**Hand-over after the visit: boundary-wire robotic lawn mower**

The customer is a garden-machine brand that sells through dealers, who lay the wire, install the mower and service it. It has small mowers already and loses the owners of big gardens to others. It wants 2,000 a year in its own colours.

What they need:

- Lawns up to 6,000 m², every part cut within two days, with slopes to 40%.
- Seven hours of work on a charge, at 25.9 V and a mean draw of 55 W.
- Cutting height from 30 mm or lower to 55 mm or higher, set by the owner now and then.
- It parks in their existing dock. Two contacts hang from the roof, 194 mm apart and 313 mm above the ground, and press on upright round faces 18 mm across. Left is plus. The charger gives 29.4 V and up to 12.5 A. The dock takes a machine 600 mm wide and 360 mm high.
- At most 850 mm long, for dealers' vans, and 21 kg, because one person lifts it.
- It lives outdoors from spring to autumn, in sun, rain and wet clippings, at 5 to 40 °C. IP44.
- EN 50636-2-107. The blade must stand still within 2 s of the mower being lifted or stopped by hand. It must notice a bump from any side at full speed, and survive it.
- Owners set the working times at the machine or by phone, and want to find it if it is stolen. It goes home when it rains. It must be possible to make it dead before anyone reaches underneath.
- Dealers change blades and batteries with ordinary hand tools.

They will pay about €1,100 a mower, with all tooling recovered in the first three years. They won't commit to more than 2,000 a year, so expensive tools for large parts will be hard to justify.

How it is built, and who makes what, is open.

---

## What the lawn and the slope ask

A 360 mm cut at 35 m/min covers 12.6 m²/min, or 5,290 m² in seven hours. Two charges a day for two days give 21,000 m², 3.5 times the lawn. Random, overlapping tracks would still leave about e^−3.5 = 3% of it uncut, or 180 m², so the mower must be steered to the gaps.

Energy is 55 W × 7 h = 385 Wh. A 15 Ah pack would hold 388 Wh, with no reserve for ageing. The pack has 21 Ah at 25.9 V, or 544 Wh, and still does seven hours when it has lost 29% of that. Its 49 cells of 3 Ah, 18 mm across, lie fore and aft in the case, ten wide and five high.

At 19.2 kg the mower weighs 188 N. On 40% the slope takes 70 N. I assume another 18 N for rolling in grass. On wheels of 135 mm radius that is 88 × 0.135 / 2 = 5.9 N·m each.

## Where the wheels go around the blade

| Choice | Taken | Alternative | Why it loses |
|---|---|---|---|
| Support | Two rear drive wheels, two castors | One castor in the middle | At the same distance from the blade it stands 63 mm further forward. Half the support width at the centre of mass falls from about 202 to 151 mm |
| Cutter | One rigid 360 mm blade | Two small discs side by side | Two motors, two shaft seals and a shared height guide, against the price |
| Height | Hand-turned screw | Motor | Another drive and its wiring for a setting rarely changed |
| Bump | Whole shell floats | Switch strip on the nose | A mower that turns on the spot also hits with its flanks |
| Large skins | Thermoformed sheet | Injection moulded | Two more large moulds to recover over 6,000 mowers |

The blade axis lies 170 mm ahead of the rear axle. The tips pass the tyres by about 14 mm at the highest cut, and the swinging castors by about 20 mm.

The battery stands just ahead of the axle. I estimate the centre of mass 121 mm ahead of the axle and 152 mm high. It would tip back at atan(121/152) = 39°; a 40% slope is 22°.

## Turning 70 W into a climb

Each wheel has a 70 W brushless motor on a 75:1 planetary gearbox. A 45 W motor, rated 6 N·m at the wheel, would fall short of the 6.5 N·m that a mower of 21 kg takes.

| | Needed on 40% | Available |
|---|---|---|
| Wheel torque | 5.9 N·m | 9 rated, 12 peak |
| Wheel speed | 41 rpm for 35 m/min | 3,100 / 75 = 41 rpm |
| Outer bearing | 280 N × 48.7 / 20.7 = 660 N | 6001, about 2.3 kN static |

The 280 N is half the mower on one wheel, times three for shock. A separate 12 mm shaft in two sealed bearings takes it, so the gearbox carries torque only. A lip seal runs on a stainless sleeve outside the bearings.

Above about 9 N·m a wheel, the nose lifts on 40%. The controller has to stay below that, although the motors can give 12.

## A cutter that moves 40 mm and stays sealed

A 160 W motor drives the blade directly: 0.6 N·m × 262 rad/s = 157 W. It stands in an aluminium cup, 80 mm across, that slides in an acetal drum with 74 mm of guide, an O-ring and a wiper. An M12 screw of 1.75 mm pitch moves it from 24 to 64 mm in 23 turns of a hexagon key from below. Rings on the cup show the height.

The motor's heat leaves through the cup's floor into the guard plate, in the blade's draught. The plate's side guards travel with the blade and end 4 mm below it. An open front would let a child's foot in, so the plate runs round it and carries 15 teeth there, as deep as the side guards and 10 mm apart. A window in the plate leaves the height key and the rings free.

The drum stands on the tub's floor inside a 20 mm high collar rib. Two cross ribs lead from there to the side walls, because a guard that rides over a root can lift half the mower.

## A shell that feels and a castor that drops

Three waisted rubber mounts carry the shell. At 0.58 m/s a chassis of about 17 kg brings 2.9 J. The mounts, at about 13 N/mm together, take ½ × 13 × 20² = 2.6 J in 20 mm; a rubber end stop takes the rest. A magnet over a Hall sensor reports the movement.

Each castor stem drops 10 mm when the nose is lifted, and takes a magnet from its sensor. A sensor over the rear hand hollow and a tilt sensor cover other ways of lifting.

The stop button also moves a magnet *away* from its switch. A lost magnet or broken lead therefore stops the mower too, through a relay that feeds all three motor bridges. A key switch under the console lid makes the machine dead; only the radio keeps a feed of its own.

## What 2,000 a year pays for

| Pieces | Material | Process | What it asks of the shape |
|---|---|---|---|
| Shell, hood | ASA 3 mm; ABS 2.5 mm, painted | Thermoformed, routed | Draft, generous radii, no bosses |
| Tub, cover, console | ABS | Injection moulded | Even walls, thin ribs, rounded roots |
| Wheel rims, discs, comb | PP | Injection moulded | Draft |
| Console lid | PC | Injection moulded | Drilled hinge |
| Castor cores, cheeks | PA6-GF30 | Injection moulded | Bearing seats bored afterwards |
| Height drum | Acetal | Moulded, bored | Stock in the bore |
| Tyres, treads, bumper pad | Rubber; pad EPDM | Moulded | No thin lips |
| Motor cup | Aluminium A380 | Die cast, turned, hard-anodised | Stock on sliding faces |
| Castor arms | Stainless 304, 4 mm | Laser cut, bent, welded to the stem | One bend |
| Castor beam, guard plate | Aluminium 5052 | Laser cut | Flat |
| Side guards, front teeth | Aluminium 5052, 3 mm | Laser cut, rolled, welded to the plate | One radius |
| Blade | Stainless 420, 2 mm | Laser cut, hardened, ground | Flat |
| Wheel shafts, charging posts | Stainless 303 | Turned | Round, or from hexagon |
| Hubs, bearing housings | Aluminium 6061 | Turned | Round |

ASA keeps its colour in the sun unpainted. The hood is painted anyway for its silver, so cheaper ABS serves.

Motors, gearboxes, battery, display, radio, Hall sensors, bearings, seals and rubber mounts are bought.

## Keeping water out and leads apart

Battery, boards and motors sit in the tub under one cover; the display and key switch have a gasket of their own on its tail. The rim gasket is squeezed from 5 to 3.2 mm, and a membrane vent evens out the pressure. The leads of the charging posts and of the stop and lift sensors enter through glands and one panel socket. No two kinds of lead share a plug, and the blade motor's leads have a slack loop for the 40 mm of travel.

The main board lies on a shelf behind the battery. Boundary coils sit in the nose, the radio under the plastic cover, and two rain pins beside the console.

## Building it, and opening it again

1. Fit the height unit, complete with its motor, to the tub.
2. Slide in the gearmotors, joined to their bearing housings on the bench.
3. Screw on the castor beam, then fit boards and battery.
4. Plug in and close the cover, which already carries the console.
5. Fit the wheels, then the shell with its hood and stop button.
6. Fit comb, guard plate and, last, the blade.

Four M5 screws release the blade from below. For the battery, the dealer takes off two charging posts and the dome nut, lifts the shell, unplugs its lead, and undoes 14 cover screws and the two of the battery strap. That is slow, but a battery door would be one more long seal.

## Check against the brief

| Target | Verdict |
|---|---|
| 6,000 m² in two days | Missed with random tracks: 3.5 passes on paper leave 3% uncut. Navigation that finds the gaps has to be worked out, then tested |
| 7 h at 55 W | To be tested: on paper a new pack holds 544 Wh against 385, and does it until 29% is lost. The brakes below will take part of that reserve |
| 40% slope | To be tested. With the rolling drag assumed, torque is 5.9 of 9 N·m. The tyres need friction of about 0.6 to climb and 0.8 to brake nose-down, doubtful on wet grass. The tyres' cleats, 9 mm deep, must bring that grip, proved on wet turf |
| Cutting height | Met: 24 to 64 mm, against 30 to 55 |
| Dock contacts | Met: 18 mm round posts, 194 mm apart, round from 304 to 321 mm, left one plus. Heating at 12.5 A to be tested |
| Size | Met: 512 wide of 600, about 545 with both castors swung outward (585 with the wider shell below, which leaves 7.5 mm a side and must be tried in the dock), and 322 high of 360; 728 long of 850, 748 with the shell pushed out, which leaves 102 mm for the tail bumper |
| 21 kg | Met only as drawn: 19.2 kg. The brakes, tail bumper and wider shell asked for here may add 1.8 kg; that they stay within it isn't shown, and their masses have to be worked out. At 21 kg the 40% climb takes 5.9 × 21 / 19.2 = 6.5 of the rated 9 N·m |
| IP44, weather, 5 to 40 °C | To be tested. The pack may charge only up to 45 °C, so its heating in the closed tub on a 40 °C day has to be worked out. Console, rear block and the cover's tail are bare ABS in the sun, and need ASA or a UV-stabilised grade |
| Blade still in 2 s | To be tested: about 0.0045 kg·m² × 262 / 1.2 N·m = 1 s |
| Bump from any side | Missed from behind: there the tub's block and buffers hit first, and no sensor feels them. A sprung bumper with switches must span the tail, tyres included, and leave the hand hollow free; its guides, springs and travel are to be worked out. Missed too where a castor swung outward stands 16 mm beyond the shell: there the shell must widen to 545 + 2 × 20 = 585 mm, with its flanks drawn anew as far as the wheel arches. Other sides to be tested: mount stiffness is an estimate |
| Rest of EN 50636-2-107 | To be tested, above all reach under the shell's edge, 85 mm high at the nose and 111 over the castors. The guard plate's front teeth are too close for a child's hand or foot, but not for a small finger, and the blade runs 11 mm behind them: gaps or distance must change until the standard's probes can't reach it; they may hold back grass |
| Settings, tracking, rain, dead switch | Met in hardware: touch display, radio module, rain pins, key switch. The software for times, tracking and the way home is still to be written and tested. Fed behind the key switch, the radio could find a stolen mower only while it is switched on; so it is fed ahead of the switch, which still cuts the motors. With the key off it wakes for two minutes an hour: 2 W × 2 / 60 + 0.01 W asleep = 0.077 W, or 1.8 Wh a day. A fifth of a charge lasts about two months |
| Hand tools | Met; the battery takes longest |
| €1,100, tooling in three years | Not costed. Parts, assembly and tools, spread over 6,000 mowers, have to be priced before release, above all the large moulds of tub and cover. Formed skins, one blade motor, the hand screw and laser-cut sheet serve it |

Two more weak spots remain. At the lowest cut the guards clear the ground by only 20 mm; riding a root, the side guards stress the tub to an estimated 25 MPa, and the front teeth perhaps to more. The load on the teeth has to be worked out, and both are still to be tested. And there is no friction brake: shorted windings only slow the mower on a slope, so it can creep. Each wheel motor needs a spring-applied brake of at least 70 × 21 / 19.2 × 0.135 / 2 / 75 = 0.07 N·m, for a mower of 21 kg, for which room must be found: the motors' ends stand only 38 mm apart, with both cables between them.

The model that follows doesn't have the brakes, the tail bumper, the wider shell, and the changes to the front teeth and the bare ABS. We can't release the mower before these and the navigation are in, and tested together with the gearmotors, tyres, pack and radio feed.

design.py (build123d, millimetres) builds the pieces and their assembly, and ends with product, the parts list, where each made piece names the folder of its shop programs. Its other words: bodies: what moves as one, the first standing still; joins: how the copies of a body hold; joints: a tree, each at 0 in the pose drawn; stops: copies that meet at the end of a range; couples: gears, screws, belts and cables; rolls: how it runs on the floor; springs: their two ends; cables: drawn only; order: each copy with the way it comes from, and how far; show: about six seconds of the product at work; along: threaded on before the wire is fixed; yearly: how many are made in a year; spec: the ratings, loads, sizes and flows of such a product; drives: what moves each axis; tools: tool points with their payload; unit: two parts of one bought reducer or screw; tolerances: datums, sizes and fits that matter, by piece. Part 1 of 4:

FILE: design.py
"""Boundary-wire robotic lawn mower. z is up, the rear axle lies along x, the nose points to -y."""
import functools
import math

from build123d import *


# ---- Axes
AXLE_Z = 135                      # rear axle, and the tyre's radius
WHEEL_X = 213                     # middle of each drive wheel
CASTOR_X, CASTOR_Y = 181, -400    # swivel axes
CASTOR_R, CASTOR_TRAIL = 47, 44
BLADE_Y = -170                    # blade and height axis
CUT_LOW, CUT_HIGH, CUT_Z = 24, 64, 56
FLOAT = 20                        # the shell gives so far on its rubber mounts: 2.6 J at 260 N
POST_X, POST_Y = 97, 6            # charging posts and rear shell mounts
KNOB_Y = -290                     # front shell mount
STOP_Y = -123

# ---- Shell
SHELL_T = 3
SKIRT_Z, NOTCH_Z, NOSE_Z = 69, 111, 85                  # lower edges: flank, over the castors, nose
SHELL_X, NOSE_Y, SHELL_DRAFT = 256, -552, 3.5           # plan at the skirt's edge
NOSE_SWEEP, NOSE_R, CORNER_R, EDGE_R = 11.5, 160, 117, 11
SHOULDER_X, SHOULDER_FALL = 170, 12                      # the shoulder falls outward at this angle
SHOULDER_TOP = (-20, 290)                               # y, z of its crest
SHOULDER_ARCS = [(2000, 7), (760, 25)]                  # radius and angle of each arc from the crest to the nose
SHOULDER_REAR_R = 310                                   # the tail passes over the lid's hinges when the shell gives
DECK_Z, DECK_REAR_Y, DECK_REAR_R = 293.5, 30, 180
PANEL_Z, PANEL_REAR_Y, PANEL_BEND_Y, PANEL_R, PANEL_FALL = 255, -180, -326, 290, 23
PANEL_FOOT, PANEL_WALL = (133, -511, 201), (0.75, 0.37, -1)  # a point of the sunk panel's wall, and its normal
FENDER_TOP, FENDER_FRONT_R, FENDER_REAR_R = (-25, 302), 152, 215
FENDER_X, FENDER_LEAN, FENDER_EDGE_R = 180, 22, 11
RECESS_X, RECESS_Y, RECESS_SWEEP = 233, -225, 5.5       # the flank's wall at the ledge, and its angle in plan
LEDGE_Z, LEDGE_FALL, LEDGE_SLOPE = 107, 4.5, 16
RECESS_FRONT_Y, RECESS_RAKE, RECESS_SPLAY, RECESS_EDGE_R = -287, 17, 48, 8
PLINTH_H, PLINTH_X, PLINTH_Z, PLINTH_RAKE = 10, 168, 168, 14
ARCH_R, ARCH_Z, ARCH_TAIL, ARCH_DEPTH = 141, 137, 16, 46  # wheel arch; its tail runs out at this angle
NOTCH_Y, NOTCH_FRONT_Y, NOSE_X = -342, -470, 193
TAIL_Y = 108
TAIL = [(300, 89), (168, 89, 25), (135, TAIL_Y, 60), (0, TAIL_Y)]
DIMPLE_D, DIMPLE_H = 42, 5
BEZEL_HOLE = 138
DRAIN_D, DRAIN_R = 9, 17.5                              # each dimple drains under its washer's rim
TOOL_FOOT, TOOL_TAIL = 55, 125                          # the forming tool runs on past the trimmed edges
PAD_T, PAD_X, PAD_Z = 5, 160, 155

# ---- Hood
HOOD_T, HOOD_Z = 2.5, DECK_Z + 2.5
HOOD_NOSE_Y, HOOD_FACET = -402, 47
CHEEKS = [(126, -375, 24, 50), (131, -375, 11, 41), (151, -255, 5, 32), (166, -80, -6, 26), (155, 10, -33, 22)]  # x, y on the top edge, angle in plan, slope
HOOD_CORNER_R, HOOD_EDGE_R, HOOD_CREASE_R = 26, 11, 22
POST_HOLE = 52

HOOD_FOOT = 200
HOOD_RIM = [(0, -471, 20), (139, -424, 10), (150, -414, 10), (158, -381, 100), (171, -332, 80), (174, -250, 600), (169, -75, 300), (160, -10, 300), (142, 89, 50), (0, 103, 700)]

# ---- Chassis
WALL = 3
EDGE_BREAK = 0.4                                        # on cut plates that are too long to tumble
COVE_R, ROOT_R = WALL / 2, WALL / 4                     # inside corners of the mouldings: between walls, and at the roots of ribs and bosses
BASE = [(0, -440), (96, -440, 30), (160, -316, 60), (160, 121, 22), (0, 121)]    # foot of the cover's wall
RIM = [(0, -455), (105, -455, 40), (175, -320, 70), (175, 136, 10), (138, 136, 9), (128, 149, 9), (0, 149)]
TUB_Z, FLOOR_Z, TUB_INSET, TUB_DRAFT, FLOOR_R = 180, 92, 7, 2, 7
NOSE_FLOOR_Z, RAMP = 121, (-322, -358)
GASKET_T, GASKET_GAP, GASKET_OUT, GASKET_IN = 5, 3.2, 3, 4
GUSSET_X, GUSSET_H = (25, 75), 8                        # they keep the rear flange up against the gasket
FLANGE_Z = TUB_Z + GASKET_GAP                           # underside of the cover's flange
RIM_SCREWS = [(150, 129), (168.5, 62), (168.5, -62), (168.5, -180), (168.5, -295), (128, -397), (48, -448.5)]
BOSS_D, PILOT = 8.5, 3.4                                # for 4.2 tapping screws
SMALL_BOSS_D, SMALL_PILOT = 6, 2.3                      # for 2.9 tapping screws
SEAT_BORE, SEAT_CIRCLE_R, SEAT_SLIDE = 54, 33.5, 42
MOUNT_D, MOUNT_WAIST, MOUNT_H, MOUNT_STUD = 30, 20, 30, 20  # about 4.3 N/mm each in shear
MOUNT_GROOVE = (11.8, 17.2, 1.6)                        # for an O-ring 12 x 2 under each mount
SEAL_T, M4_SEAL, M5_SEAL = 1, (4.5, 5.4, 7), (5.7, 7.4, 10)  # bonded seals: bore, inside of the steel ring, outside
LUG_T, POST_LUG, RAIN_LUG = 0.8, 17, 8                  # thickness, and each lug's reach to its barrel
COLLAR_AF, COLLAR_T, COLLAR_D = 24, 3, 12               # the collar clamps the lug, and the post seats on it through the shell
WASHER_SEAL_T, WASHER_SEAL_GAP = 1.2, 1                 # rubber washers, free and squeezed
COLLAR_H = COLLAR_T + WASHER_SEAL_GAP + SHELL_T
COVER_Z = DECK_Z - DIMPLE_H - COLLAR_H - LUG_T - MOUNT_H
FRONT_MOUNT_Z = PANEL_Z - SHELL_T - MOUNT_H
COVER_DRAFT, COVER_EDGE_R, TAIL_LEAN = 3, 6, 31
COVER_STEPS = [(-222, COVER_Z), (-264, FRONT_MOUNT_Z), (-325, FRONT_MOUNT_Z), (-450, 200)]
SKIRT_LOW, APRON_Z, APRON_Y = 177, 151, 72
HOLLOW_X, HOLLOW_Z = 96, 172                            # the hand hollow under the console
TOWER_X, TOWER_Y, TOWER_Z, TOWER_LEAN = 128, 142, 266, 19
GLAND_D, GLAND_H = 12, 22
GLAND_AT, NICHE_Y = (139, 83, 224), 68                  # the charging leads' glands stand in a niche on each side of the tower
STOP_SOCKET, LIFT_GLAND = (40, -42), (-352, 152)        # x, y on the cover; y, z on the tub's nose
BUMP_STOP_Y, BUMP_STOP_Z, BUMP_STOP = -365, 258, (22, 30, 24)  # a peg on the cover; its rubber cap's bore, outside and height
BROW_Y, BROW_H = 156, 12                                # the brow over each rear buffer
BUFFER_X, BUFFER_Z, BUFFER_Y, BUFFER_T = (107, 168), (110, 150), 136, 8
BLOCK_X, BLOCK_Z, BLOCK_H, BLOCK_DEPTH, BLOCK_SCREW_X = 105, 113.5, 42, 48, 45
VENT_Z = 153
COMB_TEETH, COMB_PITCH, COMB_Z, COMB_Y = 15, 14.1, 60, (80, 157)
COMB_SCREWS = [(0, 90), (80, 90)]
FLOOR_RIBS, WALL_RIBS, FLOOR_BOSS_H = (60, -292), (45, -76, -140, -292), 15
DRUM_RIBS, DRUM_RIB_H = (WALL_RIBS[2], -200), 20        # a collar round the height drum and two ribs carry the cutter to the side walls
DRUM_COLLAR, DRUM_COLLAR_NOSE = (1.4, 3.6), (35, 38)    # its inside and outside, from the drum's flange; angle and radius of its nose

# ---- Console, in the plane of the tower's face
CONSOLE = [(0, -40), (88, -40, 5), (104, 36.5, 5), (0, 36.5)]
CONSOLE_H, CONSOLE_T, CONSOLE_MID = 11, 2.5, 41
CONSOLE_GASKET_T, CONSOLE_GAP = 3, 2                    # foam under the console's rim
CONSOLE_SCREWS = [(72, -27), (84, 25)]
DISPLAY, WINDOW, DISPLAY_Y = (105.5, 67.2, 8.4), (98, 57), -3
DISPLAY_SEAT, DISPLAY_PLAY, TAPE_T = CONSOLE_H - 1.5, 0.4, 0.5  # a rebate leaves room for the tape, and 0.6 behind the display
DISPLAY_RIBS = (-40, 0, 40)                             # along the display's upper edge
KEY_AT, KEY_WELL, KEY_D = (-76, -2), (19, 4), 12        # the main switch is sunk under the lid
LID_Z, LID_T, LID_OPEN, LID_TAB = 11.2, 2.5, 204, 9
HINGE, HINGE_R, KNUCKLE_X, HINGE_LUG, HINGE_PIN = (40, 12.45), 3.4, (87, 100), 3.2, 2.5
LID_MAGNET, LID_REST = (76, 7), 7.5                     # the open lid lies on its stops so far from the hinge
RAIN_PINS, RAIN_D, RAIN_L = [(110.5, 27), (110.5, 13)], 11, 35
RAIN_WALL = 5                                           # the cover behind the rain pins

# ---- Stop button, posts and shell mounts
BEZEL_D, BEZEL_Z, GUARD_TOP, BEZEL_FLOOR = 126, 304, 312, 297
BEZEL_SCREW_R, BEZEL_PILOT_R = 55.5, 39                 # the bezel is screwed to the shell from below
BUTTON_D, BUTTON_Z, BUTTON_T, BUTTON_TRAVEL = 44, 309, 2.5, 6
WELL_Z, GUIDE_Z = 280, (257, 299.5)                     # the spring's well and the stem's guide
STEM_Z, STEM_WEB, STEM_ARM = 262, (297.5, 299.5), (4, 3)  # the acetal stem's foot, the web under the cap's boss, and the arm's section
SENSOR_MAGNET, STOP_MAGNET_AT, STOP_GAP = (6, 3), (24, 267), 4  # 50 mT at the sensor at rest and 9 mT pressed: no field is STOP
STOP_SPRING = (26, 1.2, BUTTON_Z - BUTTON_T - WELL_Z, 48)  # outside, wire, fitted and free length
POST_D, POST_AF, POST_HEX, POST_H, WIDE_WASHER = 18, 19, 13, 31, 1.5
POST_SPRING_H = 1                                       # a disc spring, 1.25 free, locks the post
PILLAR_D, PILLAR_STUD, PILLAR_HOLE_Z = 20, 14.5, 35      # the pillar passes through the shell, which lifts off with the hood on
PILLAR_Z = FRONT_MOUNT_Z + MOUNT_H
DOME_WASHER_H = 1.25                                    # the dome nut runs free on the pillar; a conical washer, 1.5 free, locks it once it is seated
BUMP_MAGNET = (52, -290)

# ---- Wheel drive, along the axle from the gearbox's face
DRIVE_X, RATIO = 154, 75
GEARBOX_D, GEARBOX_L, MOTOR_L, GEARBOX_CIRCLE_R = 52, 62, 73, 22
HOUSING_L, HOUSING_FLANGE, HOUSING_FLANGE_D, HOUSING_NOSE_D = 45, (10, 15), 78, 35
DRIVE_BEARINGS = (6.3, 27)                              # bearings 6001-2RS, 12 x 28 x 8
SHAFT_ENDS, SHAFT_KEYS, HUB_SEAT = (-19, 67.4), (-8, 57), 47  # keys DIN 6885 4 x 4 x 16
SEAL_SLEEVE = (12.05, 16, HUB_SEAT - DRIVE_BEARINGS[1] - 8)  # sealed on the shaft with retaining compound; the hub's screw clamps it and the outer bearing
WHEEL_SEAL, WHEEL_SEAL_Z = (16, 24), 37

# ---- Drive wheel, along the axle from its middle
TYRE_W, TYRE_BORE_R, TREAD_DEPTH, TREAD_COUNT = 54, 119, 9, 24
RIM_ENDS, WEB_Z = (-25, 16.5), (5, 8)
DISC_R, DISC_Z, DISC_T, DISC_SCREW_R, DISC_SEAT = 114, (20.5, 26), 2, 104, 20
DISC_RIBS, DISC_SCREWS, CAP_R = 16, 8, 25
HUB_D, HUB_FLANGE_D, HUB_CIRCLE_R, HUB_TOP = 26, 56, 21, 9
LIMITER = (5.3, 8, 6)                                   # brass sleeves in the rim take the screws' clamp and the drive

# ---- Castor, from the floor under its swivel
CASTOR_W, CHEEK_R, CORE_R, CASTOR_SCREW_R = 44, 41, 36, 28
CASTOR_BEARINGS, CASTOR_SEAT = (8, -15), 21.91           # bearings 608-2RS, 8 x 22 x 7, in bored press seats
ARM_T, ARM_W, ARM_X, ARM_Z, ARM_BEND_R, ARM_EYE_R = 4, 32, 33, 99, 5, 17
SWIVEL_BEARINGS, SWIVEL_ENDS, SWIVEL_D = (111.5, 156), (108, 179.5), 36  # bearings 6001-2RS
CASTOR_DROP, SWIVEL_LID_T = 10, 2                       # a lifted castor drops, and its magnet leaves the lift sensor after 4
STEM_CLIP_Z, STEM_TOP = SWIVEL_BEARINGS[1] + 8 + CASTOR_DROP, SWIVEL_ENDS[1] - 1.5
SWIVEL_SPACER = (24, 27.8, SWIVEL_BEARINGS[1] - SWIVEL_BEARINGS[0] - 8)
STEM_SLEEVE = (12.2, 15.5, SWIVEL_SPACER[2])            # between the inner rings, through which the stem slides
BEAM_T, BEAM_W, SWIVEL_CIRCLE_R = 5, 64, 24
LOCK_WASHER_T = 0.8
BEAM_SCREWS = [(85, -380), (50, -414)]

# ---- Cutter
BLADE_D, BLADE_T, BLADE_BEVEL, BLADE_CIRCLE_R, BLADE_SPIGOT = 360, 2, 25, 19, 20
BLADE_ARM = [(180, 9), (100, 27), (33, 33)]             # tip, inner end of the edge, root
BLADE_HUB_H, HUB_RECESS, SET_SCREW_Z = 18, (15.5, 4.2), 14  # the spindle's screw lies in the recess, and a set screw holds the hub too
CUP_Z, CUP_D, CUP_H, CUP_FLOOR, CUP_NOSE, CUP_SCREW_R = CUT_Z + 22, 80, 135, 6, 3, 34
CUP_FLANGE_D, CUP_FLANGE_T, YOKE_SCREW_R, CUP_TAP = 96, 6, 43.5, (7.2, 8.5)  # the last: depth of thread and of drill for the guard's screws
BLADE_MOTOR, BLADE_MOTOR_CIRCLE_R, BLADE_SEAL, MOTOR_SPIGOT = (57, 82), 20, (12, 22), 20
GUARD_R, GUARD_T, GUARD_TURN, GUARD_SPAN = 191, 3, 20, 32  # the guards ride with the blade, from the castors to the tyres
GUARD_Z, PLATE_T, PLATE_HUB_R, PLATE_BORE = CUT_Z - 4, 4, 46, 54  # their plate sheds the motor's heat into the blade's draught
PLATE_WINDOW = [(0, -PLATE_HUB_R), (23, -PLATE_HUB_R, 6), (84, -140, 12), (0, -140)]  # leaves the height key and the cup's rings free
FRONT_TEETH, FRONT_TOOTH, FRONT_BAND = 15, 1.8, 6       # teeth ahead of the blade: number, width in degrees, and height of the band that they hang from
FRONT_GAP = (180 - 2 * (GUARD_TURN + GUARD_SPAN) - FRONT_TEETH * FRONT_TOOTH) / (FRONT_TEETH + 1)  # in degrees: 10 mm
DRUM_TOP = CUP_Z + CUP_H - CUP_FLANGE_T - (CUT_Z - CUT_LOW)
DRUM_D, DRUM_NOSE_D, DRUM_PLAY, DRUM_RING_Z = 87.6, 94, 0.35, 138
DRUM_FLANGE_D, DRUM_FLANGE_Z, DRUM_SCREW_R = 126, (96.5, 100), 55
WIPER = (88, 7, 9)                                      # outside, height of its case, depth of its seat
TICKS = [FLOOR_Z - (CUP_Z - CUT_Z) - cut for cut in range(25, 61, 5)]  # rings on the cup, read at the tub's floor
LEAD_Y, LEAD_D, LEAD_PITCH, LEAD_BOSS_Z = -62, 12, 1.75, (91.5, 130)
LEAD_BOSS_H, LEAD_END_PLAY = LEAD_BOSS_Z[1] - LEAD_BOSS_Z[0], 0.6
LEAD_RIB_X, LEAD_RIB_T = 6, 2.8                         # two ribs carry the screw's pull at the lower stop from its boss into the drum
LEAD_BORE, LEAD_MOUTH = LEAD_D + 0.2, (13.6, 15)        # its mouth leads the screw's O-ring in: across, and its angle (ISO 3601-2)
LEAD_HEAD, LEAD_KEY, LEAD_RING_Z = (18, 9), (6, 6), 101  # a long hexagon key turns it from below, between the blade's arms
YOKE_Z, YOKE_T, LEAD_NUT, LEAD_NUT_D = CUP_Z + CUP_H, 5, (3, 14), 16
LEG_X, LEG_W, LEG_L, LEG_R = 56, 20, 64, 7.5            # the yoke's leg runs between two ribs of the drum, against turning
LEAD_THREAD_Z, END_WASHER_T, LEAD_WASHER_T = DRUM_TOP - 6, 1.5, 1
LEAD_CLIP_Z = LEAD_BOSS_Z[1] + LEAD_WASHER_T
LEAD_ENDS = (LEAD_BOSS_Z[0] - LEAD_END_PLAY - LEAD_HEAD[1], YOKE_Z + YOKE_T + LEAD_NUT[0] + CUT_HIGH - CUT_Z)

# ---- Battery and boards
BATTERY, BATTERY_Y, BATTERY_Z = (210, 72, 120), -67, 99  # ahead of the axle, so that the nose stays down on a slope
STRAP_T, STRAP_W, STRAP_SCREW_X, STRAP_FOOT_Z = 2, 30, 122, 111
BATTERY_PAD_T, BATTERY_PAD_GAP = 3, 2                   # foam under the strap, squeezed by a third
BATTERY_PAD_L, BATTERY_PAD_X = 20, 91
STRAP_Z = BATTERY_Z + BATTERY[2] + BATTERY_PAD_GAP
SHELF, SHELF_Z, SHELF_SCREWS = (244, 128, 2), 166, [(116, 38), (116, 92)]
BOARD, BOARD_Y, BOARD_T, BOARD_CORNER, STANDOFF_L = (216, 120), 41, 1.6, 3, 8
BOARD_Z = SHELF_Z + STANDOFF_L
BOARD_HOLES = [(103, 55), (103, -55), (0, 55), (0, -55)]
SOCKETS = {"battery": (-20, 48), "pack thermistor": (-40, 50), "charger": (32.4, 48), "key": (-44, 8), "left motor": (72, 48), "right motor": (-72, 48), "blade motor": (-16, -48),
           "blade sensors": (17, -53), "stop": (35, -53), "display": (49, -53), "bump": (62.5, -53), "nose": (79, -53), "grip": (101, 2), "radio": (-100, -32), "rain": (-100, -12)}
SOCKET_PEGS = [(-29, -53), (-7.2, -53)]                 # the blade motor's socket stands in two holes
NOSE_BOARD, NOSE_BOARD_Y, NOSE_BOARD_Z, NOSE_BOARD_HOLE_X = (170, 36), -402, 143, 28
NOSE_SOCKET, LIFT_SOCKET, XT60_PITCH = (0, 10), (50, 10), 7.2
GRIP_BOARD, GRIP_BOARD_Y, GRIP_SOCKET = (170, 20), 124, (0, 0)  # its electrode feels a hand in the hollow through the tub's flange
RADIO, RADIO_AT, SENSOR = (60, 40, 10), (-100, -60), (24, 14, 6)
HALL_SWITCH, HALL_HOLE = (14, 38, 6), 15


UP, DOWN = (0, 0, 1), (0, 0, -1)


def tan(degrees):
    return math.tan(math.radians(degrees))


def sin(degrees):
    return math.sin(math.radians(degrees))


def cos(degrees):
    return math.cos(math.radians(degrees))


def facing(heading, rise):
    """A unit vector: heading from +x in plan, rise above the level."""
    return Vector(cos(heading) * cos(rise), sin(heading) * cos(rise), sin(rise))


def shave(point, normal, inset=0):
    """Cuts away what lies beyond a plane."""
    split(bisect_by=Plane(Vector(point) - Vector(normal) * inset, z_dir=normal), keep=Keep.BOTTOM)


def edge_at(part, *points):
    """The edge nearest to each point."""
    return [min(part.edges(), key=lambda e: e.distance_to(p)) for p in points]


def inside_corners(part):
    """The edges where two faces meet in a sharp hollow."""
    first, corners = {}, ShapeList()
    for face in part.faces():
        for edge in face.edges():
            other = first.setdefault(edge, face)
            if other is not face and edge.length > 0.01 and other.normal_at(edge @ 0.5).cross(face.normal_at(edge @ 0.5)).dot(edge % 0.5) > sin(20):
                corners.append(edge)
    return corners


def outline(points, plane=Plane.XY):
    """A polygon through (u, v) or (u, v, corner radius)."""
    with BuildSketch(plane) as sketch:
        Polygon(*[p[:2] for p in (points if sum(a[0] * b[1] - b[0] * a[1] for a, b in zip(points, [*points[1:], points[0]])) > 0 else points[::-1])], align=None)
        for p in points:
            if len(p) > 2 and p[2] > 0:
                fillet(sketch.vertices().sort_by_distance((*p[:2], 0))[0], p[2])
    return sketch.sketch


def both_sides(half):
    """The points of an outline that is symmetric about u = 0."""
    points = [*half, *[(-p[0], *p[1:]) for p in reversed(half) if p[0]]]
    return [p for k, p in enumerate(points) if p[0] or p[1] != points[k - 1][1]]


def spun(points, angle=360):
    """A solid of revolution about z through (r, z) or (r, z, corner radius)."""
    with BuildPart() as part:
        revolve(outline(points, Plane.XZ), Axis.Z, angle)
    return part.part


def peg(at, way, length, d, draft=0, mode=Mode.ADD):
    """A boss or a hole: d across at its tip or mouth, and wider by the draft from there along way (narrower, if negative)."""
    plane, far = Plane(at, z_dir=way), d / 2 + length * tan(draft)
    add(Solid.make_cone(d / 2, far, length, plane) if draft else Solid.make_cylinder(d / 2, length, plane), mode=mode)


def hole(at, way, depth, d, draft=0):
    peg(at, way, depth, d, -draft, Mode.SUBTRACT)


def pilot(at, way, depth, d):
    """A moulded hole for a tapping screw, d across half way down."""
    hole(at, way, depth, d + depth * tan(0.55), 0.55)


def drilled(at, way, depth, d):
    """A blind hole with the drill's point."""
    add(Plane(at, z_dir=way) * spun([(0, 0), (d / 2, 0), (d / 2, depth), (0, depth + d / 2 / tan(59))]), mode=Mode.SUBTRACT)


def grown(points, by=0):
    """An outline, moved outward all round."""
    with BuildSketch() as sketch:
        add(outline(points))
        if by:
            offset(amount=by)
    return sketch.sketch


def drafted(sketch, z0, z1, draft):
    """A solid with this outline at z0, narrower by the draft toward z1."""
    solid = Solid.extrude_taper(sketch.face(), (0, 0, abs(z1 - z0)), draft)
    return (solid if z1 > z0 else solid.mirror(Plane.XY)).moved(Location((0, 0, z0)))


def rib(x0, x1, y0, y1, z0, z1, draft=0.7):
    return drafted(outline([(x0, y0), (x1, y0), (x1, y1), (x0, y1)]), z0, z1, draft)


def circle(r, count, start=0):
    """Evenly spaced points."""
    return [(r * cos(start + 360 * k / count), r * sin(start + 360 * k / count)) for k in range(count)]


def pairs(*points):
    """Each point and its mirror image."""
    return [(side * p[0], *p[1:]) for p in points for side in (1, -1) if p[0] or side > 0]


def crest(top, forward, back, inset, plane):
    """A side outline of tangent arcs from a crest (y, z): (radius, angle) toward the nose and toward the tail; radius 0 is a straight of that length."""
    with BuildSketch(plane) as sketch:
        with BuildLine():
            ends = []
            for way, arcs in ((-1, forward), (1, back)):
                place, heading = Vector(top[0], top[1] - inset), Vector(way, 0)
                for radius, size in arcs:
                    line = JernArc(place, heading, radius - inset, -way * size) if radius else Line(place, place + heading * size)
                    place, heading = line @ 1, line % 1
                ends.append(place)
            Polyline(ends[0], (ends[0].X, 0), (ends[1].X, 0), ends[1])
        make_face()
    return sketch.sketch


@functools.cache
def flanks(inset):
    """The drafted wall round flanks and nose."""
    d = inset / cos(SHELL_DRAFT) - (SKIRT_Z - TOOL_FOOT) * tan(SHELL_DRAFT)
    x, y = SHELL_X - d, NOSE_Y + d / cos(NOSE_SWEEP)
    with BuildPart() as part:
        plan = outline(both_sides([(0, y, NOSE_R - d), (x, y + x * tan(NOSE_SWEEP), CORNER_R - d), (x, 200)]), Plane.XY.offset(TOOL_FOOT))
        extrude(plan, 280, taper=SHELL_DRAFT)
    return part.part


def plinth_front(proud):
    """The wall of the nose, standing so much further forward."""
    y = NOSE_Y - (proud / cos(SHELL_DRAFT) + (SKIRT_Z - TOOL_FOOT) * tan(SHELL_DRAFT)) / cos(NOSE_SWEEP)
    with BuildPart() as part:
        plan = outline(both_sides([(0, y, NOSE_R + proud), (220, y + 220 * tan(NOSE_SWEEP)), (220, -450)]), Plane.XY.offset(TOOL_FOOT))
        extrude(plan, 160, taper=SHELL_DRAFT)
    return part.part


@functools.cache
def shell_body(inset):
    """The shell's outside (inset 0) or the room under it."""
    with BuildPart() as plinth:
        add(plinth_front(PLINTH_H - inset))
        shave((0, NOSE_Y, PLINTH_Z), facing(-90, 78), inset)
        shave((PLINTH_X, NOSE_Y + PLINTH_X * tan(NOSE_SWEEP) - PLINTH_H, NOSE_Z), facing(-12, PLINTH_RAKE), inset)
        shave((0, 0, 0), (-1, 0, 0))
        fillet(edge_at(plinth.part, (PLINTH_X - 12, NOSE_Y + 60, PLINTH_Z + 10)), 15 - inset)
        fillet(edge_at(plinth.part, (80, NOSE_Y + 10, PLINTH_Z + 3)), 7 - inset)
    with BuildPart() as panel:
        with Locations((0, -390, 260)):
            Box(400, 420, 200)
        shave(PANEL_FOOT, Vector(PANEL_WALL).normalized(), -inset)
        extrude(crest((PANEL_REAR_Y, DECK_Z + 0.5), [(60, 32), (0, 130)], [(0, 20)], inset, Plane.YZ), 220, both=True, mode=Mode.SUBTRACT)
        extrude(crest((PANEL_BEND_Y, PANEL_Z), [(PANEL_R, PANEL_FALL), (0, 220)], [(0, 160)], inset, Plane.YZ), 220, both=True, mode=Mode.SUBTRACT)
        fillet(edge_at(panel.part, PANEL_FOOT), 7 + inset)
    with BuildPart() as recess:
        with Locations((250, -110, 190)):
            Box(160, 620, 300)
        shave((RECESS_X, RECESS_Y, LEDGE_Z), -facing(RECESS_SWEEP, 3), -inset)
        shave((RECESS_X, RECESS_Y, LEDGE_Z), -Vector(tan(LEDGE_SLOPE), -tan(LEDGE_FALL), 1).normalized(), -inset)
        shave((RECESS_X + 6, RECESS_FRONT_Y, LEDGE_Z), -facing(RECESS_SPLAY, RECESS_RAKE * sin(RECESS_SPLAY) + 3), -inset)
        fillet(edge_at(recess.part, (RECESS_X, RECESS_Y, LEDGE_Z), (RECESS_X + 6, RECESS_FRONT_Y - 30, 220), (262, RECESS_FRONT_Y - 16, LEDGE_Z - 14)), 7 + inset)
    with BuildPart() as fender:
        extrude(crest(FENDER_TOP, [(FENDER_FRONT_R, 86), (0, 130)], [(FENDER_REAR_R, 50), (FENDER_REAR_R / 2, 35), (0, 125)], inset, Plane.YZ.offset(60)), 210)
        add(flanks(inset), mode=Mode.INTERSECT)
        shave((FENDER_X, 0, FENDER_TOP[1]), facing(180, FENDER_LEAN), inset)
        fillet(edge_at(fender.part, (SHELL_X, FENDER_TOP[0] - 30, FENDER_TOP[1]), (FENDER_X, FENDER_TOP[0] - 30, FENDER_TOP[1])), FENDER_EDGE_R - inset)
    with BuildPart() as part:
        add(flanks(inset))
        shave((0, 0, 0), (-1, 0, 0))
        lean = Plane((SHOULDER_X, 0, SHOULDER_TOP[1]), x_dir=(0, 1, 0), z_dir=facing(0, -SHOULDER_FALL))
        lean = Plane(lean.origin - lean.y_dir * SHOULDER_TOP[1], lean.x_dir, lean.z_dir)
        extrude(crest(SHOULDER_TOP, SHOULDER_ARCS, [(SHOULDER_REAR_R, 45), (0, 60)], inset, lean), 300, both=True, mode=Mode.INTERSECT)
        extrude(crest((DECK_REAR_Y, DECK_Z), [(0, 620)], [(DECK_REAR_R, 60)], inset, Plane.YZ), 280, both=True, mode=Mode.INTERSECT)
        add(panel.part, mode=Mode.SUBTRACT)
        fillet(edge_at(part.part, (PANEL_FOOT[0] + 14, -470, 228)), 14 - inset)
        fillet(edge_at(part.part, (SHELL_X, -385, 240)), EDGE_R - inset)
        add(recess.part, mode=Mode.SUBTRACT)
        fillet(edge_at(part.part, (SHELL_X, RECESS_Y, LEDGE_Z - 8)), RECESS_EDGE_R - inset)
        add(fender.part)
        shave((0, TOOL_TAIL, 0), (0, 1, 0))
        fillet(edge_at(part.part, (RECESS_X - 8, -172, 200)), 5 + inset)
        add(plinth.part)
        fillet(edge_at(part.part, (80, NOSE_Y + 22, PLINTH_Z + 5)), 3 + inset)
        floor = DECK_Z - DIMPLE_H - inset
        r = DIMPLE_D / 2 + inset * tan(25)
        with Locations((POST_X, POST_Y)):
            rim = r + DIMPLE_H / tan(50)
            add(spun([(0, floor), (r, floor, 2 + inset), (rim, floor + DIMPLE_H, 6 - inset), (rim + 4, floor + DIMPLE_H + 0.1), (rim + 4, floor + 12), (0, floor + 12)]), mode=Mode.SUBTRACT)
        mirror(about=Plane.YZ)
    return part.part


@functools.cache
def hood_body(inset):
    """The hood's outside (inset 0) or the room under it."""
    with BuildPart() as part:
        extrude(crest((DECK_REAR_Y, HOOD_Z), [(0, 560)], [(DECK_REAR_R + HOOD_T, 50), (0, 60)], inset, Plane.YZ), 225, both=True)
        shave((0, 0, HOOD_FOOT), (0, 0, -1))
        shave((0, TAIL_Y + 10, 270), facing(90, 15))
        for side in (1, -1):
            shave((0, HOOD_NOSE_Y, HOOD_Z), facing(-90 + side * NOSE_SWEEP, 90 - HOOD_FACET), inset)
            for x, y, turn, slope in CHEEKS:
                shave((side * x, y, HOOD_Z), facing(90 - side * (90 + turn), 90 - slope), inset)
        fillet(edge_at(part.part, *[(side * 145, -405, 260) for side in (1, -1)]), HOOD_CORNER_R - inset)
        fillet(edge_at(part.part, (0, HOOD_NOSE_Y - 40, 255)), HOOD_CREASE_R - inset)
        fillet(edge_at(part.part, *[(side * 175, y, z) for side in (1, -1) for y, z in ((-325, 266), (-235, 280), (-60, 287), (22, 284))]), 80 - inset)
        fillet(edge_at(part.part, (60, HOOD_NOSE_Y + 12, HOOD_Z)), HOOD_EDGE_R - inset)
        for side in (1, -1):
            shave((side * 195, 0, 270), facing(90 - side * 90, 15))
    return part.part


def hood_holes():
    """x, y and diameter of each hole in the hood."""
    return [(POST_X, POST_Y, POST_HOLE), (-POST_X, POST_Y, POST_HOLE), (0, STOP_Y, BEZEL_HOLE), (0, KNOB_Y, 11)]


def make_hood():
    with BuildPart() as part:
        add(hood_body(0))
        add(hood_body(HOOD_T), mode=Mode.SUBTRACT)
        extrude(outline(both_sides(HOOD_RIM), Plane.XY.offset(HOOD_FOOT + 5)), 110, mode=Mode.INTERSECT)
        for x, y, d in hood_holes():
            with Locations((x, y, HOOD_Z)):
                Cylinder(d / 2, 20, mode=Mode.SUBTRACT)
    return part.part


def shell_holes():
    """x, y, top, depth and diameter of each routed hole in the shell."""
    dimple, through = DECK_Z - DIMPLE_H, SHELL_T + 1.5
    return [*pairs((POST_X, POST_Y, dimple, through, COLLAR_D + 0.6), (POST_X + DRAIN_R, POST_Y, dimple + 2, through + 2, DRAIN_D)), (0, KNOB_Y, PANEL_Z, through, PILLAR_D + 0.6),
            (0, STOP_Y, DECK_Z, through, 2 * BEZEL_PILOT_R + 0.5), (0, BUMP_STOP_Y, PANEL_Z, 16, BUMP_STOP[1] + 2 * FLOAT)]


def bezel_screws():
    return [(x, STOP_Y + y) for x, y in circle(BEZEL_SCREW_R, 3, 90)]


FLANK = Plane((SHELL_X, 0, SKIRT_Z), x_dir=(0, 1, 0), z_dir=(1, 0, 0))


def flank_cut():
    """What is routed out of each flank, from the skirt's edge up: the wheel arch and the castor's notch."""
    low, centre, notch = -25, ARCH_Z - SKIRT_Z, NOTCH_Z - SKIRT_Z
    leave, foot = (ARCH_R * sin(ARCH_TAIL), centre + ARCH_R * cos(ARCH_TAIL)), (-math.sqrt(ARCH_R**2 - (centre - low) ** 2), low)
    with BuildSketch() as sketch:
        with BuildLine():
            ThreePointArc(foot, (-ARCH_R, centre), leave)
            Polyline(leave, (TOOL_TAIL + 5, leave[1] - (TOOL_TAIL + 5 - leave[0]) * tan(ARCH_TAIL)), (TOOL_TAIL + 5, low), foot)
        make_face()
        add(outline([(NOTCH_Y + 48, low), (NOTCH_Y + 48, -4), (NOTCH_Y + 18, -1, 14), (NOTCH_Y, notch, 9), (NOTCH_Y - 70, notch), (NOTCH_FRONT_Y - 14, notch - 2.6), (NOTCH_FRONT_Y - 14, low)]))
    return sketch.sketch


def nose_cut():
    """What is routed off the nose, seen from ahead."""
    return outline(both_sides([(0, NOSE_Z), (NOSE_X, NOSE_Z, 8), (NOSE_X + 13, NOTCH_Z, 9), (SHELL_X, NOTCH_Z), (SHELL_X, SKIRT_Z - 20)]))


def make_shell():
    with BuildPart() as flank:
        extrude(FLANK.offset(10) * flank_cut(), ARCH_DEPTH + 10, dir=-FLANK.z_dir)
        mirror(about=Plane.YZ)
    with BuildPart() as part:
        add(shell_body(0))
        add(shell_body(SHELL_T), mode=Mode.SUBTRACT)
        shave((0, 0, SKIRT_Z), (0, 0, -1))
        extrude(outline(both_sides([(0, -600), (300, -600), *TAIL]), Plane.XY), 320, mode=Mode.INTERSECT)
        extrude(Plane.XZ.offset(-NOTCH_FRONT_Y) * nose_cut(), 100, dir=(0, -1, 0), mode=Mode.SUBTRACT)
        add(flank.part, mode=Mode.SUBTRACT)
        for x, y, z, depth, d in shell_holes():
            hole((x, y, z + 5), DOWN, depth + 5, d)
        with Locations(*bezel_screws()):
            hole((0, 0, DECK_Z), DOWN, SHELL_T + 1, 3.4)
    return part.part


def pad_outline():
    top = PAD_X - (PAD_Z - NOSE_Z) * tan(PLINTH_RAKE)
    return outline(both_sides([(0, NOSE_Z), (PAD_X, NOSE_Z), (top, PAD_Z, 7)]), Plane.XZ)


def make_bumper_pad():
    with BuildPart() as part:
        add(plinth_front(PLINTH_H + PAD_T))
        add(plinth_front(PLINTH_H), mode=Mode.SUBTRACT)
        extrude(pad_outline(), 600, dir=(0, -1, 0), mode=Mode.INTERSECT)
    return part.part


LOW = (Align.CENTER, Align.CENTER, Align.MIN)
FACE = Plane((0, TOWER_Y - CONSOLE_MID * sin(TOWER_LEAN), FLANGE_Z + WALL + CONSOLE_MID * cos(TOWER_LEAN)), x_dir=(-1, 0, 0), z_dir=facing(90, TOWER_LEAN))

DRIVES = [Location(Plane((side * DRIVE_X, 0, AXLE_Z), x_dir=UP, z_dir=(side, 0, 0))) for side in (1, -1)]
MOUNTS = pairs((POST_X, POST_Y, COVER_Z), (0, KNOB_Y, FRONT_MOUNT_Z))


def tub_back(z):
    """The outside of the tub's rear wall at this height."""
    return Plane((0, BASE[-1][1] - TUB_INSET - (TUB_Z - z) * tan(TUB_DRAFT), z), x_dir=(-1, 0, 0), z_dir=facing(90, -TUB_DRAFT))


def lift_gland(side):
    """The outside of the tub's nose, where a lift sensor's lead comes in."""
    (x0, y0, _), (x1, y1, _), (y, z) = BASE[1], BASE[2], LIFT_GLAND
    heading = math.degrees(math.atan2(x0 - x1, y1 - y0))
    at = Vector(x0 + (x1 - x0) * (y - y0) / (y1 - y0), y, z) - facing(heading, 0) * (TUB_INSET + (TUB_Z - z) * tan(TUB_DRAFT))
    return Plane((side * at.X, at.Y, z), z_dir=facing(90 - side * (90 - heading), -TUB_DRAFT))


def guard_place(side):
    return Location((0, BLADE_Y, 0), (0, 0, -90 + side * (90 - GUARD_TURN)))


def cup_screws():
    return circle(CUP_SCREW_R, 4, 45)


def yoke_screws():
    return circle(YOKE_SCREW_R, 4, 45)


def motor_screws():
    return circle(BLADE_MOTOR_CIRCLE_R, 4, 45)


def drum_screws():
    return circle(DRUM_SCREW_R, 4, 45)


@functools.cache
def tub_body(inset):
    with BuildPart() as part:
        add(drafted(grown(both_sides(BASE), -TUB_INSET - inset), TUB_Z, FLOOR_Z - 5, TUB_DRAFT))
        floor = [(160, FLOOR_Z), (RAMP[0], FLOOR_Z, 20), (RAMP[1], NOSE_FLOOR_Z, 12), (-480, NOSE_FLOOR_Z), (-480, 220), (160, 220)]
        extrude(Plane.YZ * grown(floor, -inset), 200, both=True, mode=Mode.INTERSECT)
        fillet(edge_at(part.part, (0, 111, FLOOR_Z)), FLOOR_R - inset)
    return part.part


def tub_blind_holes():
    """Where screws come into the floor from below: x, y, z."""
    return [(x, y, FLOOR_Z) for x, y in pairs(*COMB_SCREWS)] + [(x, y, NOSE_FLOOR_Z) for x, y in pairs(*BEAM_SCREWS)]


def drum_collar_plan(by):
    """Round the drum's flange, and on tangents round the height screw's boss."""
    r, (angle, nose) = DRUM_FLANGE_D / 2 + by, DRUM_COLLAR_NOSE
    with BuildSketch() as sketch:
        Circle(r)
        add(outline(both_sides([(0, -r / sin(angle), nose + by), (r * cos(angle), -r * sin(angle)), (0, 0)])))
    return sketch.sketch


def tower_room():
    """The hollow under one of the shelf's towers."""
    return Solid.make_cone(4.2, 4.2 + (SHELF_Z - 17 - FLOOR_Z) * tan(2), SHELF_Z - 17 - FLOOR_Z, Plane((0, 0, SHELF_Z - 17), z_dir=DOWN))

@functools.cache
def tub_moulding():
    """The tub as it leaves the mould, before its walls are drilled."""
    floor = FLOOR_Z + WALL
    with BuildPart() as cradle:                         # the battery stands in four of these
        front, back = BATTERY_Y - BATTERY[1] / 2 - 0.3, BATTERY_Y + BATTERY[1] / 2 + 0.3
        add(rib(-1.2, 1.2, front - 14, back + 9, floor - 1, BATTERY_Z + 30))
        add(rib(-5, 5, front, back, BATTERY_Z, TUB_Z, -0.7), mode=Mode.SUBTRACT)
        add(rib(-5, 5, BATTERY_Y, back + 10, BATTERY_Z + 16, TUB_Z), mode=Mode.SUBTRACT)
    with BuildPart() as ribs:
        for y in WALL_RIBS:
            add(rib(-160, 160, y - 1.3, y + 1.3, floor - 1, TUB_Z - 20, 0.55))
            add(rib(-138, 138, y - 2, y + 2, floor + 9 if y in FLOOR_RIBS else floor - 1, TUB_Z, -0.6), mode=Mode.SUBTRACT)
        add(rib(-160, 160, FLOOR_RIBS[0] - 1.1, FLOOR_RIBS[0] + 1.1, floor - 1, floor + 9))
        for y in DRUM_RIBS:
            add(rib(-160, 160, y - 1.3, y + 1.3, floor - 1, floor + DRUM_RIB_H, 0.55))
        with Locations((0, BLADE_Y)):
            add(drafted(drum_collar_plan(DRUM_COLLAR[1]), floor - 1, floor + DRUM_RIB_H, 0.55))
            add(drafted(drum_collar_plan(DRUM_COLLAR[0]), floor - 1, floor + DRUM_RIB_H, -0.55), mode=Mode.SUBTRACT)
        with Locations(*pairs((50, 0), (90, 0))):
            add(cradle.part)
        add(tub_body(WALL / 2), mode=Mode.INTERSECT)
    with BuildPart() as gusset:
        wall = tub_back(TUB_Z).origin.Y
        add(rib(-1.2, 1.2, wall - 2, RIM[-1][1] - 2, TUB_Z - 1, TUB_Z - WALL - GUSSET_H, 1))
        shave((0, wall + 6, TUB_Z - WALL - GUSSET_H), facing(90, -75))
    with BuildPart() as part:
        add(drafted(outline(both_sides(RIM)), TUB_Z, TUB_Z - WALL, TUB_DRAFT))
        add(tub_body(0))
        fillet([e for e in inside_corners(part.part) if e.center().Z > TUB_Z - WALL - 1], COVE_R)
        for side in (1, -1):
            x0, x1 = sorted((side * BUFFER_X[0], side * (BUFFER_X[1] - 1)))
            add(rib(x0 - 1, x1 + 1, BUFFER_Y - 3.8, BUFFER_Y - 0.2, TUB_Z - 1, BUFFER_Z[0], 0.6))
        fillet([e for e in inside_corners(part.part) if e.center().Y < BUFFER_Y - 3], COVE_R)
        for side in (1, -1):
            add(rib(side * 116 - 1.6, side * 116 + 1.6, 105, BUFFER_Y - 2, TUB_Z - 1, BUFFER_Z[0] + 4, 0.6))
        with Locations(*pairs(*[(x, 0) for x in GUSSET_X])):
            add(gusset.part)
        with Locations(*DRIVES):
            peg((0, 0, HOUSING_FLANGE[0]), DOWN, 16, SEAT_BORE + 2 * WALL, 1)
            with Locations(*circle(SEAT_CIRCLE_R, 4, 45)):
                peg((0, 0, HOUSING_FLANGE[0]), DOWN, 16, BOSS_D, 1)
        add(tub_body(WALL), mode=Mode.SUBTRACT)
        fillet(edge_at(part.part, (BASE[2][0] - TUB_INSET - WALL, -100, TUB_Z)), COVE_R + WALL)
        add(ribs.part)
        with Locations(*tub_blind_holes()):
            peg((0, 0, FLOOR_BOSS_H), DOWN, 13, BOSS_D, 1)
        with Locations(*pairs(*SHELF_SCREWS)):
            peg((0, 0, SHELF_Z - 14), DOWN, SHELF_Z - 14 - floor + 1, 14.2, 2)
            peg((0, 0, SHELF_Z), DOWN, 15, BOSS_D, 1)
            add(tower_room(), mode=Mode.SUBTRACT)
        with Locations(*pairs((STRAP_SCREW_X, BATTERY_Y))):
            peg((0, 0, STRAP_FOOT_Z), DOWN, STRAP_FOOT_Z - floor + 1, BOSS_D, 1)
        with Locations(*pairs((NOSE_BOARD_HOLE_X, NOSE_BOARD_Y))):
            peg((0, 0, NOSE_BOARD_Z), DOWN, NOSE_BOARD_Z - NOSE_FLOOR_Z - 2, SMALL_BOSS_D, 1)
        fillet([e for e in inside_corners(part.part) if e.center().Y < BUFFER_Y - 3 or abs(e.center().X) < BUFFER_X[0] - 2], ROOT_R)
        for side in (1, -1):                            # draft for the side cores under the flange
            x = BASE[2][0] - TUB_INSET + COVE_R
            extrude(outline([(side * x, TUB_Z - WALL), (side * (x + 25), TUB_Z - WALL), (side * (x + 25), TUB_Z - WALL + 25 * tan(1))], Plane.XZ), SEAT_SLIDE, both=True, mode=Mode.SUBTRACT)
        with Locations(*DRIVES):
            hole((0, 0, HOUSING_FLANGE[0]), DOWN, 22, SEAT_BORE + 0.1, 0.5)
            hole((0, 0, HOUSING_FLANGE[0]), DOWN, 3, SEAT_BORE + 1.8, 20)    # leads the O-ring in
            with Locations(*circle(SEAT_CIRCLE_R, 4, 45)):
                pilot((0, 0, HOUSING_FLANGE[0]), DOWN, 12.5, PILOT)
        with Locations(*pairs(*RIM_SCREWS)):
            peg((0, 0, FLANGE_Z), DOWN, GASKET_GAP + 1, BOSS_D, 1)
            peg((0, 0, FLANGE_Z - 14), UP, 9, BOSS_D, 1)
            pilot((0, 0, FLANGE_Z), DOWN, 14, PILOT)
        fillet([e for e in inside_corners(part.part) if e.is_closed and e.radius > BOSS_D / 2], ROOT_R)
        with Locations(*tub_blind_holes()):
            pilot((0, 0, 0), UP, 13.6, PILOT)
        with Locations(*pairs(*SHELF_SCREWS)):
            pilot((0, 0, SHELF_Z), DOWN, 15, PILOT)
        with Locations(*pairs((STRAP_SCREW_X, BATTERY_Y))):
            pilot((0, 0, STRAP_FOOT_Z), DOWN, 16, PILOT)
        with Locations(*pairs((NOSE_BOARD_HOLE_X, NOSE_BOARD_Y))):
            pilot((0, 0, NOSE_BOARD_Z), DOWN, 16, SMALL_PILOT)
        with Locations(*pairs((GUSSET_X[1], GRIP_BOARD_Y))):
            peg((0, 0, TUB_Z - WALL - GUSSET_H), UP, GUSSET_H + 1, SMALL_BOSS_D, 1)
            pilot((0, 0, TUB_Z), DOWN, 9, SMALL_PILOT)
        for x, y, d in [(0, 0, DRUM_NOSE_D + 0.8), (0, LEAD_Y, LEAD_D + 8)]:
            hole((x, BLADE_Y + y, FLOOR_Z), UP, WALL, d, 1)
        with Locations(*drum_screws()):
            hole((0, BLADE_Y, FLOOR_Z), UP, WALL, 4.6, 1)
    return part.part


def tub_drillings():
    """Mouth, direction and diameter of the holes in the walls."""
    block, vent = tub_back(BLOCK_Z), tub_back(VENT_Z)
    return [*[(block.origin + block.x_dir * x, -block.z_dir, 5.5) for x in (BLOCK_SCREW_X, -BLOCK_SCREW_X)], (vent.origin, -vent.z_dir, 12),
            *[(wall.origin, -wall.z_dir, GLAND_D + 0.2) for wall in map(lift_gland, (1, -1))]]


def make_tub():
    with BuildPart() as part:
        add(tub_moulding())
        for at, way, d in tub_drillings():
            hole(at - way, way, WALL + 1.5, d)
    return part.part


def seal_line():
    """The foot of the cover's walls, round the console's tower too."""
    return both_sides([*BASE[:-1], (TOWER_X, BASE[-1][1], 7), (TOWER_X, TOWER_Y, 9), (0, TOWER_Y)])


def make_rim_gasket():
    with BuildPart() as part:
        extrude(grown(seal_line(), GASKET_OUT), GASKET_T)
        extrude(grown(seal_line(), -GASKET_IN), GASKET_T, mode=Mode.SUBTRACT)
    return part.part


@functools.cache
def cover_body(inset):
    foot = FLANGE_Z + WALL
    flare = (WALL + 1) * tan(COVER_DRAFT) - inset
    with BuildPart() as tower:
        add(drafted(grown([(-TOWER_X, 40), (TOWER_X, 40), (TOWER_X, 160), (-TOWER_X, 160)], flare), FLANGE_Z - 1, TOWER_Z - inset, COVER_DRAFT))
        shave(FACE.origin, FACE.z_dir, inset)
        shave((0, 88, TOWER_Z), facing(-90, 64), inset)
        for side in (1, -1):
            shave((side * 100, 0, TOWER_Z), facing(90 - 90 * side, 75), inset)
        fillet([e for e in tower.edges() if e.center().Z > foot + 5 and e.center().Y > 45], 5 - inset)
    with BuildPart() as part:
        add(drafted(grown(both_sides([*BASE[:3], (BASE[3][0], 160), (0, 160)]), flare), FLANGE_Z - 1, 270, COVER_DRAFT))
        shave((0, BASE[-1][1], foot), facing(90, TAIL_LEAN), inset)
        fillet(edge_at(part.part, *pairs((160, 100, 220))), BASE[3][2] - 4 - inset)
        top = [(170, COVER_Z), *[(y, z, 30) for y, z in COVER_STEPS[:-1]], COVER_STEPS[-1], (-480, 190), (-480, 150), (170, 150)]
        extrude(Plane.YZ * grown(top, -inset), 200, both=True, mode=Mode.INTERSECT)
        fillet(edge_at(part.part, (157, -50, COVER_Z)), COVER_EDGE_R - inset)
        z = GLAND_AT[2]
        niche = [(NICHE_Y, z, COVE_R + 0.5), (150, z), (150, 280), (NICHE_Y - (280 - z) * tan(COVER_DRAFT), 280)]
        extrude(Plane.YZ * grown(niche, inset), 200, both=True, mode=Mode.SUBTRACT)
        fillet(edge_at(part.part, (0, NICHE_Y, COVER_Z)), COVE_R + WALL - inset)
        add(tower.part)
        fillet(inside_corners(part.part), COVE_R + inset)
    return part.part


def cover_skirt(inset):
    """The cover's flange and the skirt that hangs over the tub's rim."""
    with BuildPart() as part:
        top = FLANGE_Z + WALL - inset
        add(drafted(grown(both_sides(RIM), 3.3 - inset + (FLANGE_Z - APRON_Z) * tan(COVER_DRAFT)), APRON_Z, top, COVER_DRAFT))
        fillet(part.edges().group_by(Axis.Z)[-1], 3.6 - inset)
    return part.part


def brow(inset):
    """The brow over the left buffer."""
    with BuildPart() as part:
        plan = [(BUFFER_X[0] - 1, RIM[3][1] - 4), (BUFFER_X[1] + 1, RIM[3][1] - 4), (BUFFER_X[1] + 1, BROW_Y, 4), (BUFFER_X[0] - 1, BROW_Y, 4)]
        add(drafted(grown(plan, -inset), APRON_Z, APRON_Z + BROW_H - inset, COVER_DRAFT))
    return part.part


@functools.cache
def cover_moulding():
    """The cover as it leaves the mould, before the glands' holes and the tower's face are drilled."""
    under, (x, y) = COVER_Z - WALL, RAIN_PINS[-1]
    with BuildPart() as rain_pad:
        add(FACE * drafted(outline([(x - 13, y - 13, 6), (x + 25, y - 13), (x + 25, y + 45), (x - 13, y + 45)]), 1 - WALL, -RAIN_WALL, 45))
        add(cover_body(WALL / 2), mode=Mode.INTERSECT)
    with BuildPart() as part:
        add(cover_skirt(0))
        add(cover_body(0))
        peg((0, BUMP_STOP_Y, BUMP_STOP_Z), DOWN, 50, BUMP_STOP[0], 0.6)
        fillet(inside_corners(part.part), COVE_R)
        add([brow(0), brow(0).mirror(Plane.YZ)])
        add([brow(WALL), brow(WALL).mirror(Plane.YZ)], mode=Mode.SUBTRACT)
        add(cover_skirt(WALL), mode=Mode.SUBTRACT)
        peg((0, BUMP_STOP_Y, BUMP_STOP_Z - WALL), DOWN, 50, BUMP_STOP[0] - 2 * WALL, 0.6, Mode.SUBTRACT)
        add(cover_body(WALL), mode=Mode.SUBTRACT)
        extrude(outline([(-480, 140), (-480, SKIRT_LOW), (APRON_Y - 16, SKIRT_LOW, 8), (APRON_Y + 7, 140)], Plane.YZ), 200, both=True, mode=Mode.SUBTRACT)
        extrude(outline(both_sides([(0, 140), (HOLLOW_X + 6, 140), (HOLLOW_X - 14, HOLLOW_Z, 28), (0, HOLLOW_Z)]), Plane.XZ.offset(-170)), 26, mode=Mode.SUBTRACT)
        for y in (-18, 28):                             # ribs beside the rear mounts
            add(rib(-155, 155, y - 1.1, y + 1.1, under + 1, under - 9))
        for x in (26, -26):
            add(rib(x - 1.1, x + 1.1, -318, -262, FRONT_MOUNT_Z - 2, FRONT_MOUNT_Z - 11))
        fillet(inside_corners(part.part), ROOT_R)
        add(rain_pad.part)
        with Locations(*MOUNTS):
            bore, outside, depth = MOUNT_GROOVE
            peg((0, 0, -WALL - depth), UP, depth + 1, MOUNT_D - 4, 45)
            add(Pos(0, 0, -depth) * ring(bore, outside, depth), mode=Mode.SUBTRACT)
            hole((0, 0, 0), DOWN, WALL + depth, 8.8, 1)
        with Locations(*pairs(*RIM_SCREWS)):
            hole((0, 0, FLANGE_Z + WALL), DOWN, WALL, 4.6)
    return part.part


def cover_drillings():
    """Place on the tower's face, diameter and length of each hole there."""
    return [((0, DISPLAY_Y), 14, WALL), (KEY_AT, KEY_D + 2, WALL), *[(p, 3.2, WALL) for p in pairs(*CONSOLE_SCREWS)], *[(p, 5.5, RAIN_WALL) for p in RAIN_PINS]]


def make_cover():
    with BuildPart() as part:
        add(cover_moulding())
        with Locations(*pairs(GLAND_AT), (*STOP_SOCKET, COVER_Z)):
            hole((0, 0, 0), DOWN, WALL, GLAND_D + 0.2)
        for p, d, length in cover_drillings():
            hole(FACE.from_local_coords((*p, 1)), -FACE.z_dir, length + 1.5, d)
    return part.part


def make_rear_buffer():
    with BuildPart() as part:
        extrude(outline(rounded_box(BUFFER_X[1] - BUFFER_X[0], BUFFER_Z[1] - BUFFER_Z[0], 2)), BUFFER_T)
    return part.part


def rounded_box(width, height, radius):
    return [(x * width / 2, y * height / 2, radius) for x, y in ((-1, -1), (1, -1), (1, 1), (-1, 1))]


def block_body(inset):
    with BuildPart() as part:
        add(drafted(grown(rounded_box(2 * BLOCK_X, BLOCK_H, 7), -inset), 0, BLOCK_DEPTH - inset, 1.5))
        fillet(part.edges().group_by(Axis.Z)[-1], 3.5 - inset)
    return part.part


def make_rear_block():
    with BuildPart() as part:
        add(block_body(0))
        add(block_body(2.5), mode=Mode.SUBTRACT)
        with Locations(*pairs((BLOCK_SCREW_X, 0))):     # bosses for heat-set inserts M5
            peg((0, 0, 0), UP, BLOCK_DEPTH - 2, 10.4, 0.55)
            add(rib(-0.95, 0.95, -BLOCK_H / 2 + 2, BLOCK_H / 2 - 2, BLOCK_DEPTH - 2, 12, 0.6))
            hole((0, 0, 0), UP, 9, 5.92)
            hole((0, 0, 0), UP, BLOCK_DEPTH - 2, 5.9, 0.55)
    return part.part


def make_comb():
    top = FLOOR_Z - WALL
    with BuildPart() as part:
        add(drafted(outline([(-BLOCK_X, COMB_Y[0], 6), (BLOCK_X, COMB_Y[0], 6), (BLOCK_X, COMB_Y[1], 3), (-BLOCK_X, COMB_Y[1], 3)]), FLOOR_Z, top, 2))
        with BuildPart(mode=Mode.PRIVATE) as tooth:
            add(rib(-1.8, 1.8, COMB_Y[1] - 45, COMB_Y[1] - 4, top + 1, COMB_Z, 1))
            shave((0, COMB_Y[1] - 15, COMB_Z), facing(-90, -42))
        with GridLocations(COMB_PITCH, 0, COMB_TEETH, 1):
            add(tooth.part)
        with Locations(*pairs(*COMB_SCREWS)):
            hole((0, 0, FLOOR_Z), DOWN, WALL, 4.6)
    return part.part


# ---- Console


def console_body(inset):
    with BuildPart() as part:
        add(drafted(grown(both_sides(CONSOLE), -inset), CONSOLE_GAP, CONSOLE_H - inset, 2))
        if inset:
            fillet(part.edges().group_by(Axis.Z)[-1], inset / 2)
    return part.part


def hinge_lug(x0, x1):
    """A lug round the lid's axis, drafted from its foot."""
    y, z = HINGE
    with BuildPart() as part:
        add(rib(x0, x1, y - HINGE_R - 0.15, y + HINGE_R + 0.15, CONSOLE_GAP, z + HINGE_R + 1, 0.7))
        with BuildSketch(Plane.YZ):
            with Locations((y, z)):
                Circle(HINGE_R)
                Rectangle(20, 20, align=(Align.CENTER, Align.MAX))
        extrude(amount=120, both=True, mode=Mode.INTERSECT)
    return part.part


def key_well(wall):
    """The main switch's well, grown by a wall."""
    d, depth = KEY_WELL
    return Solid.make_cone(d / 2 + wall, d / 2 + wall + (depth + wall) * tan(3), depth + wall, Plane((*KEY_AT, CONSOLE_H - depth - wall)))
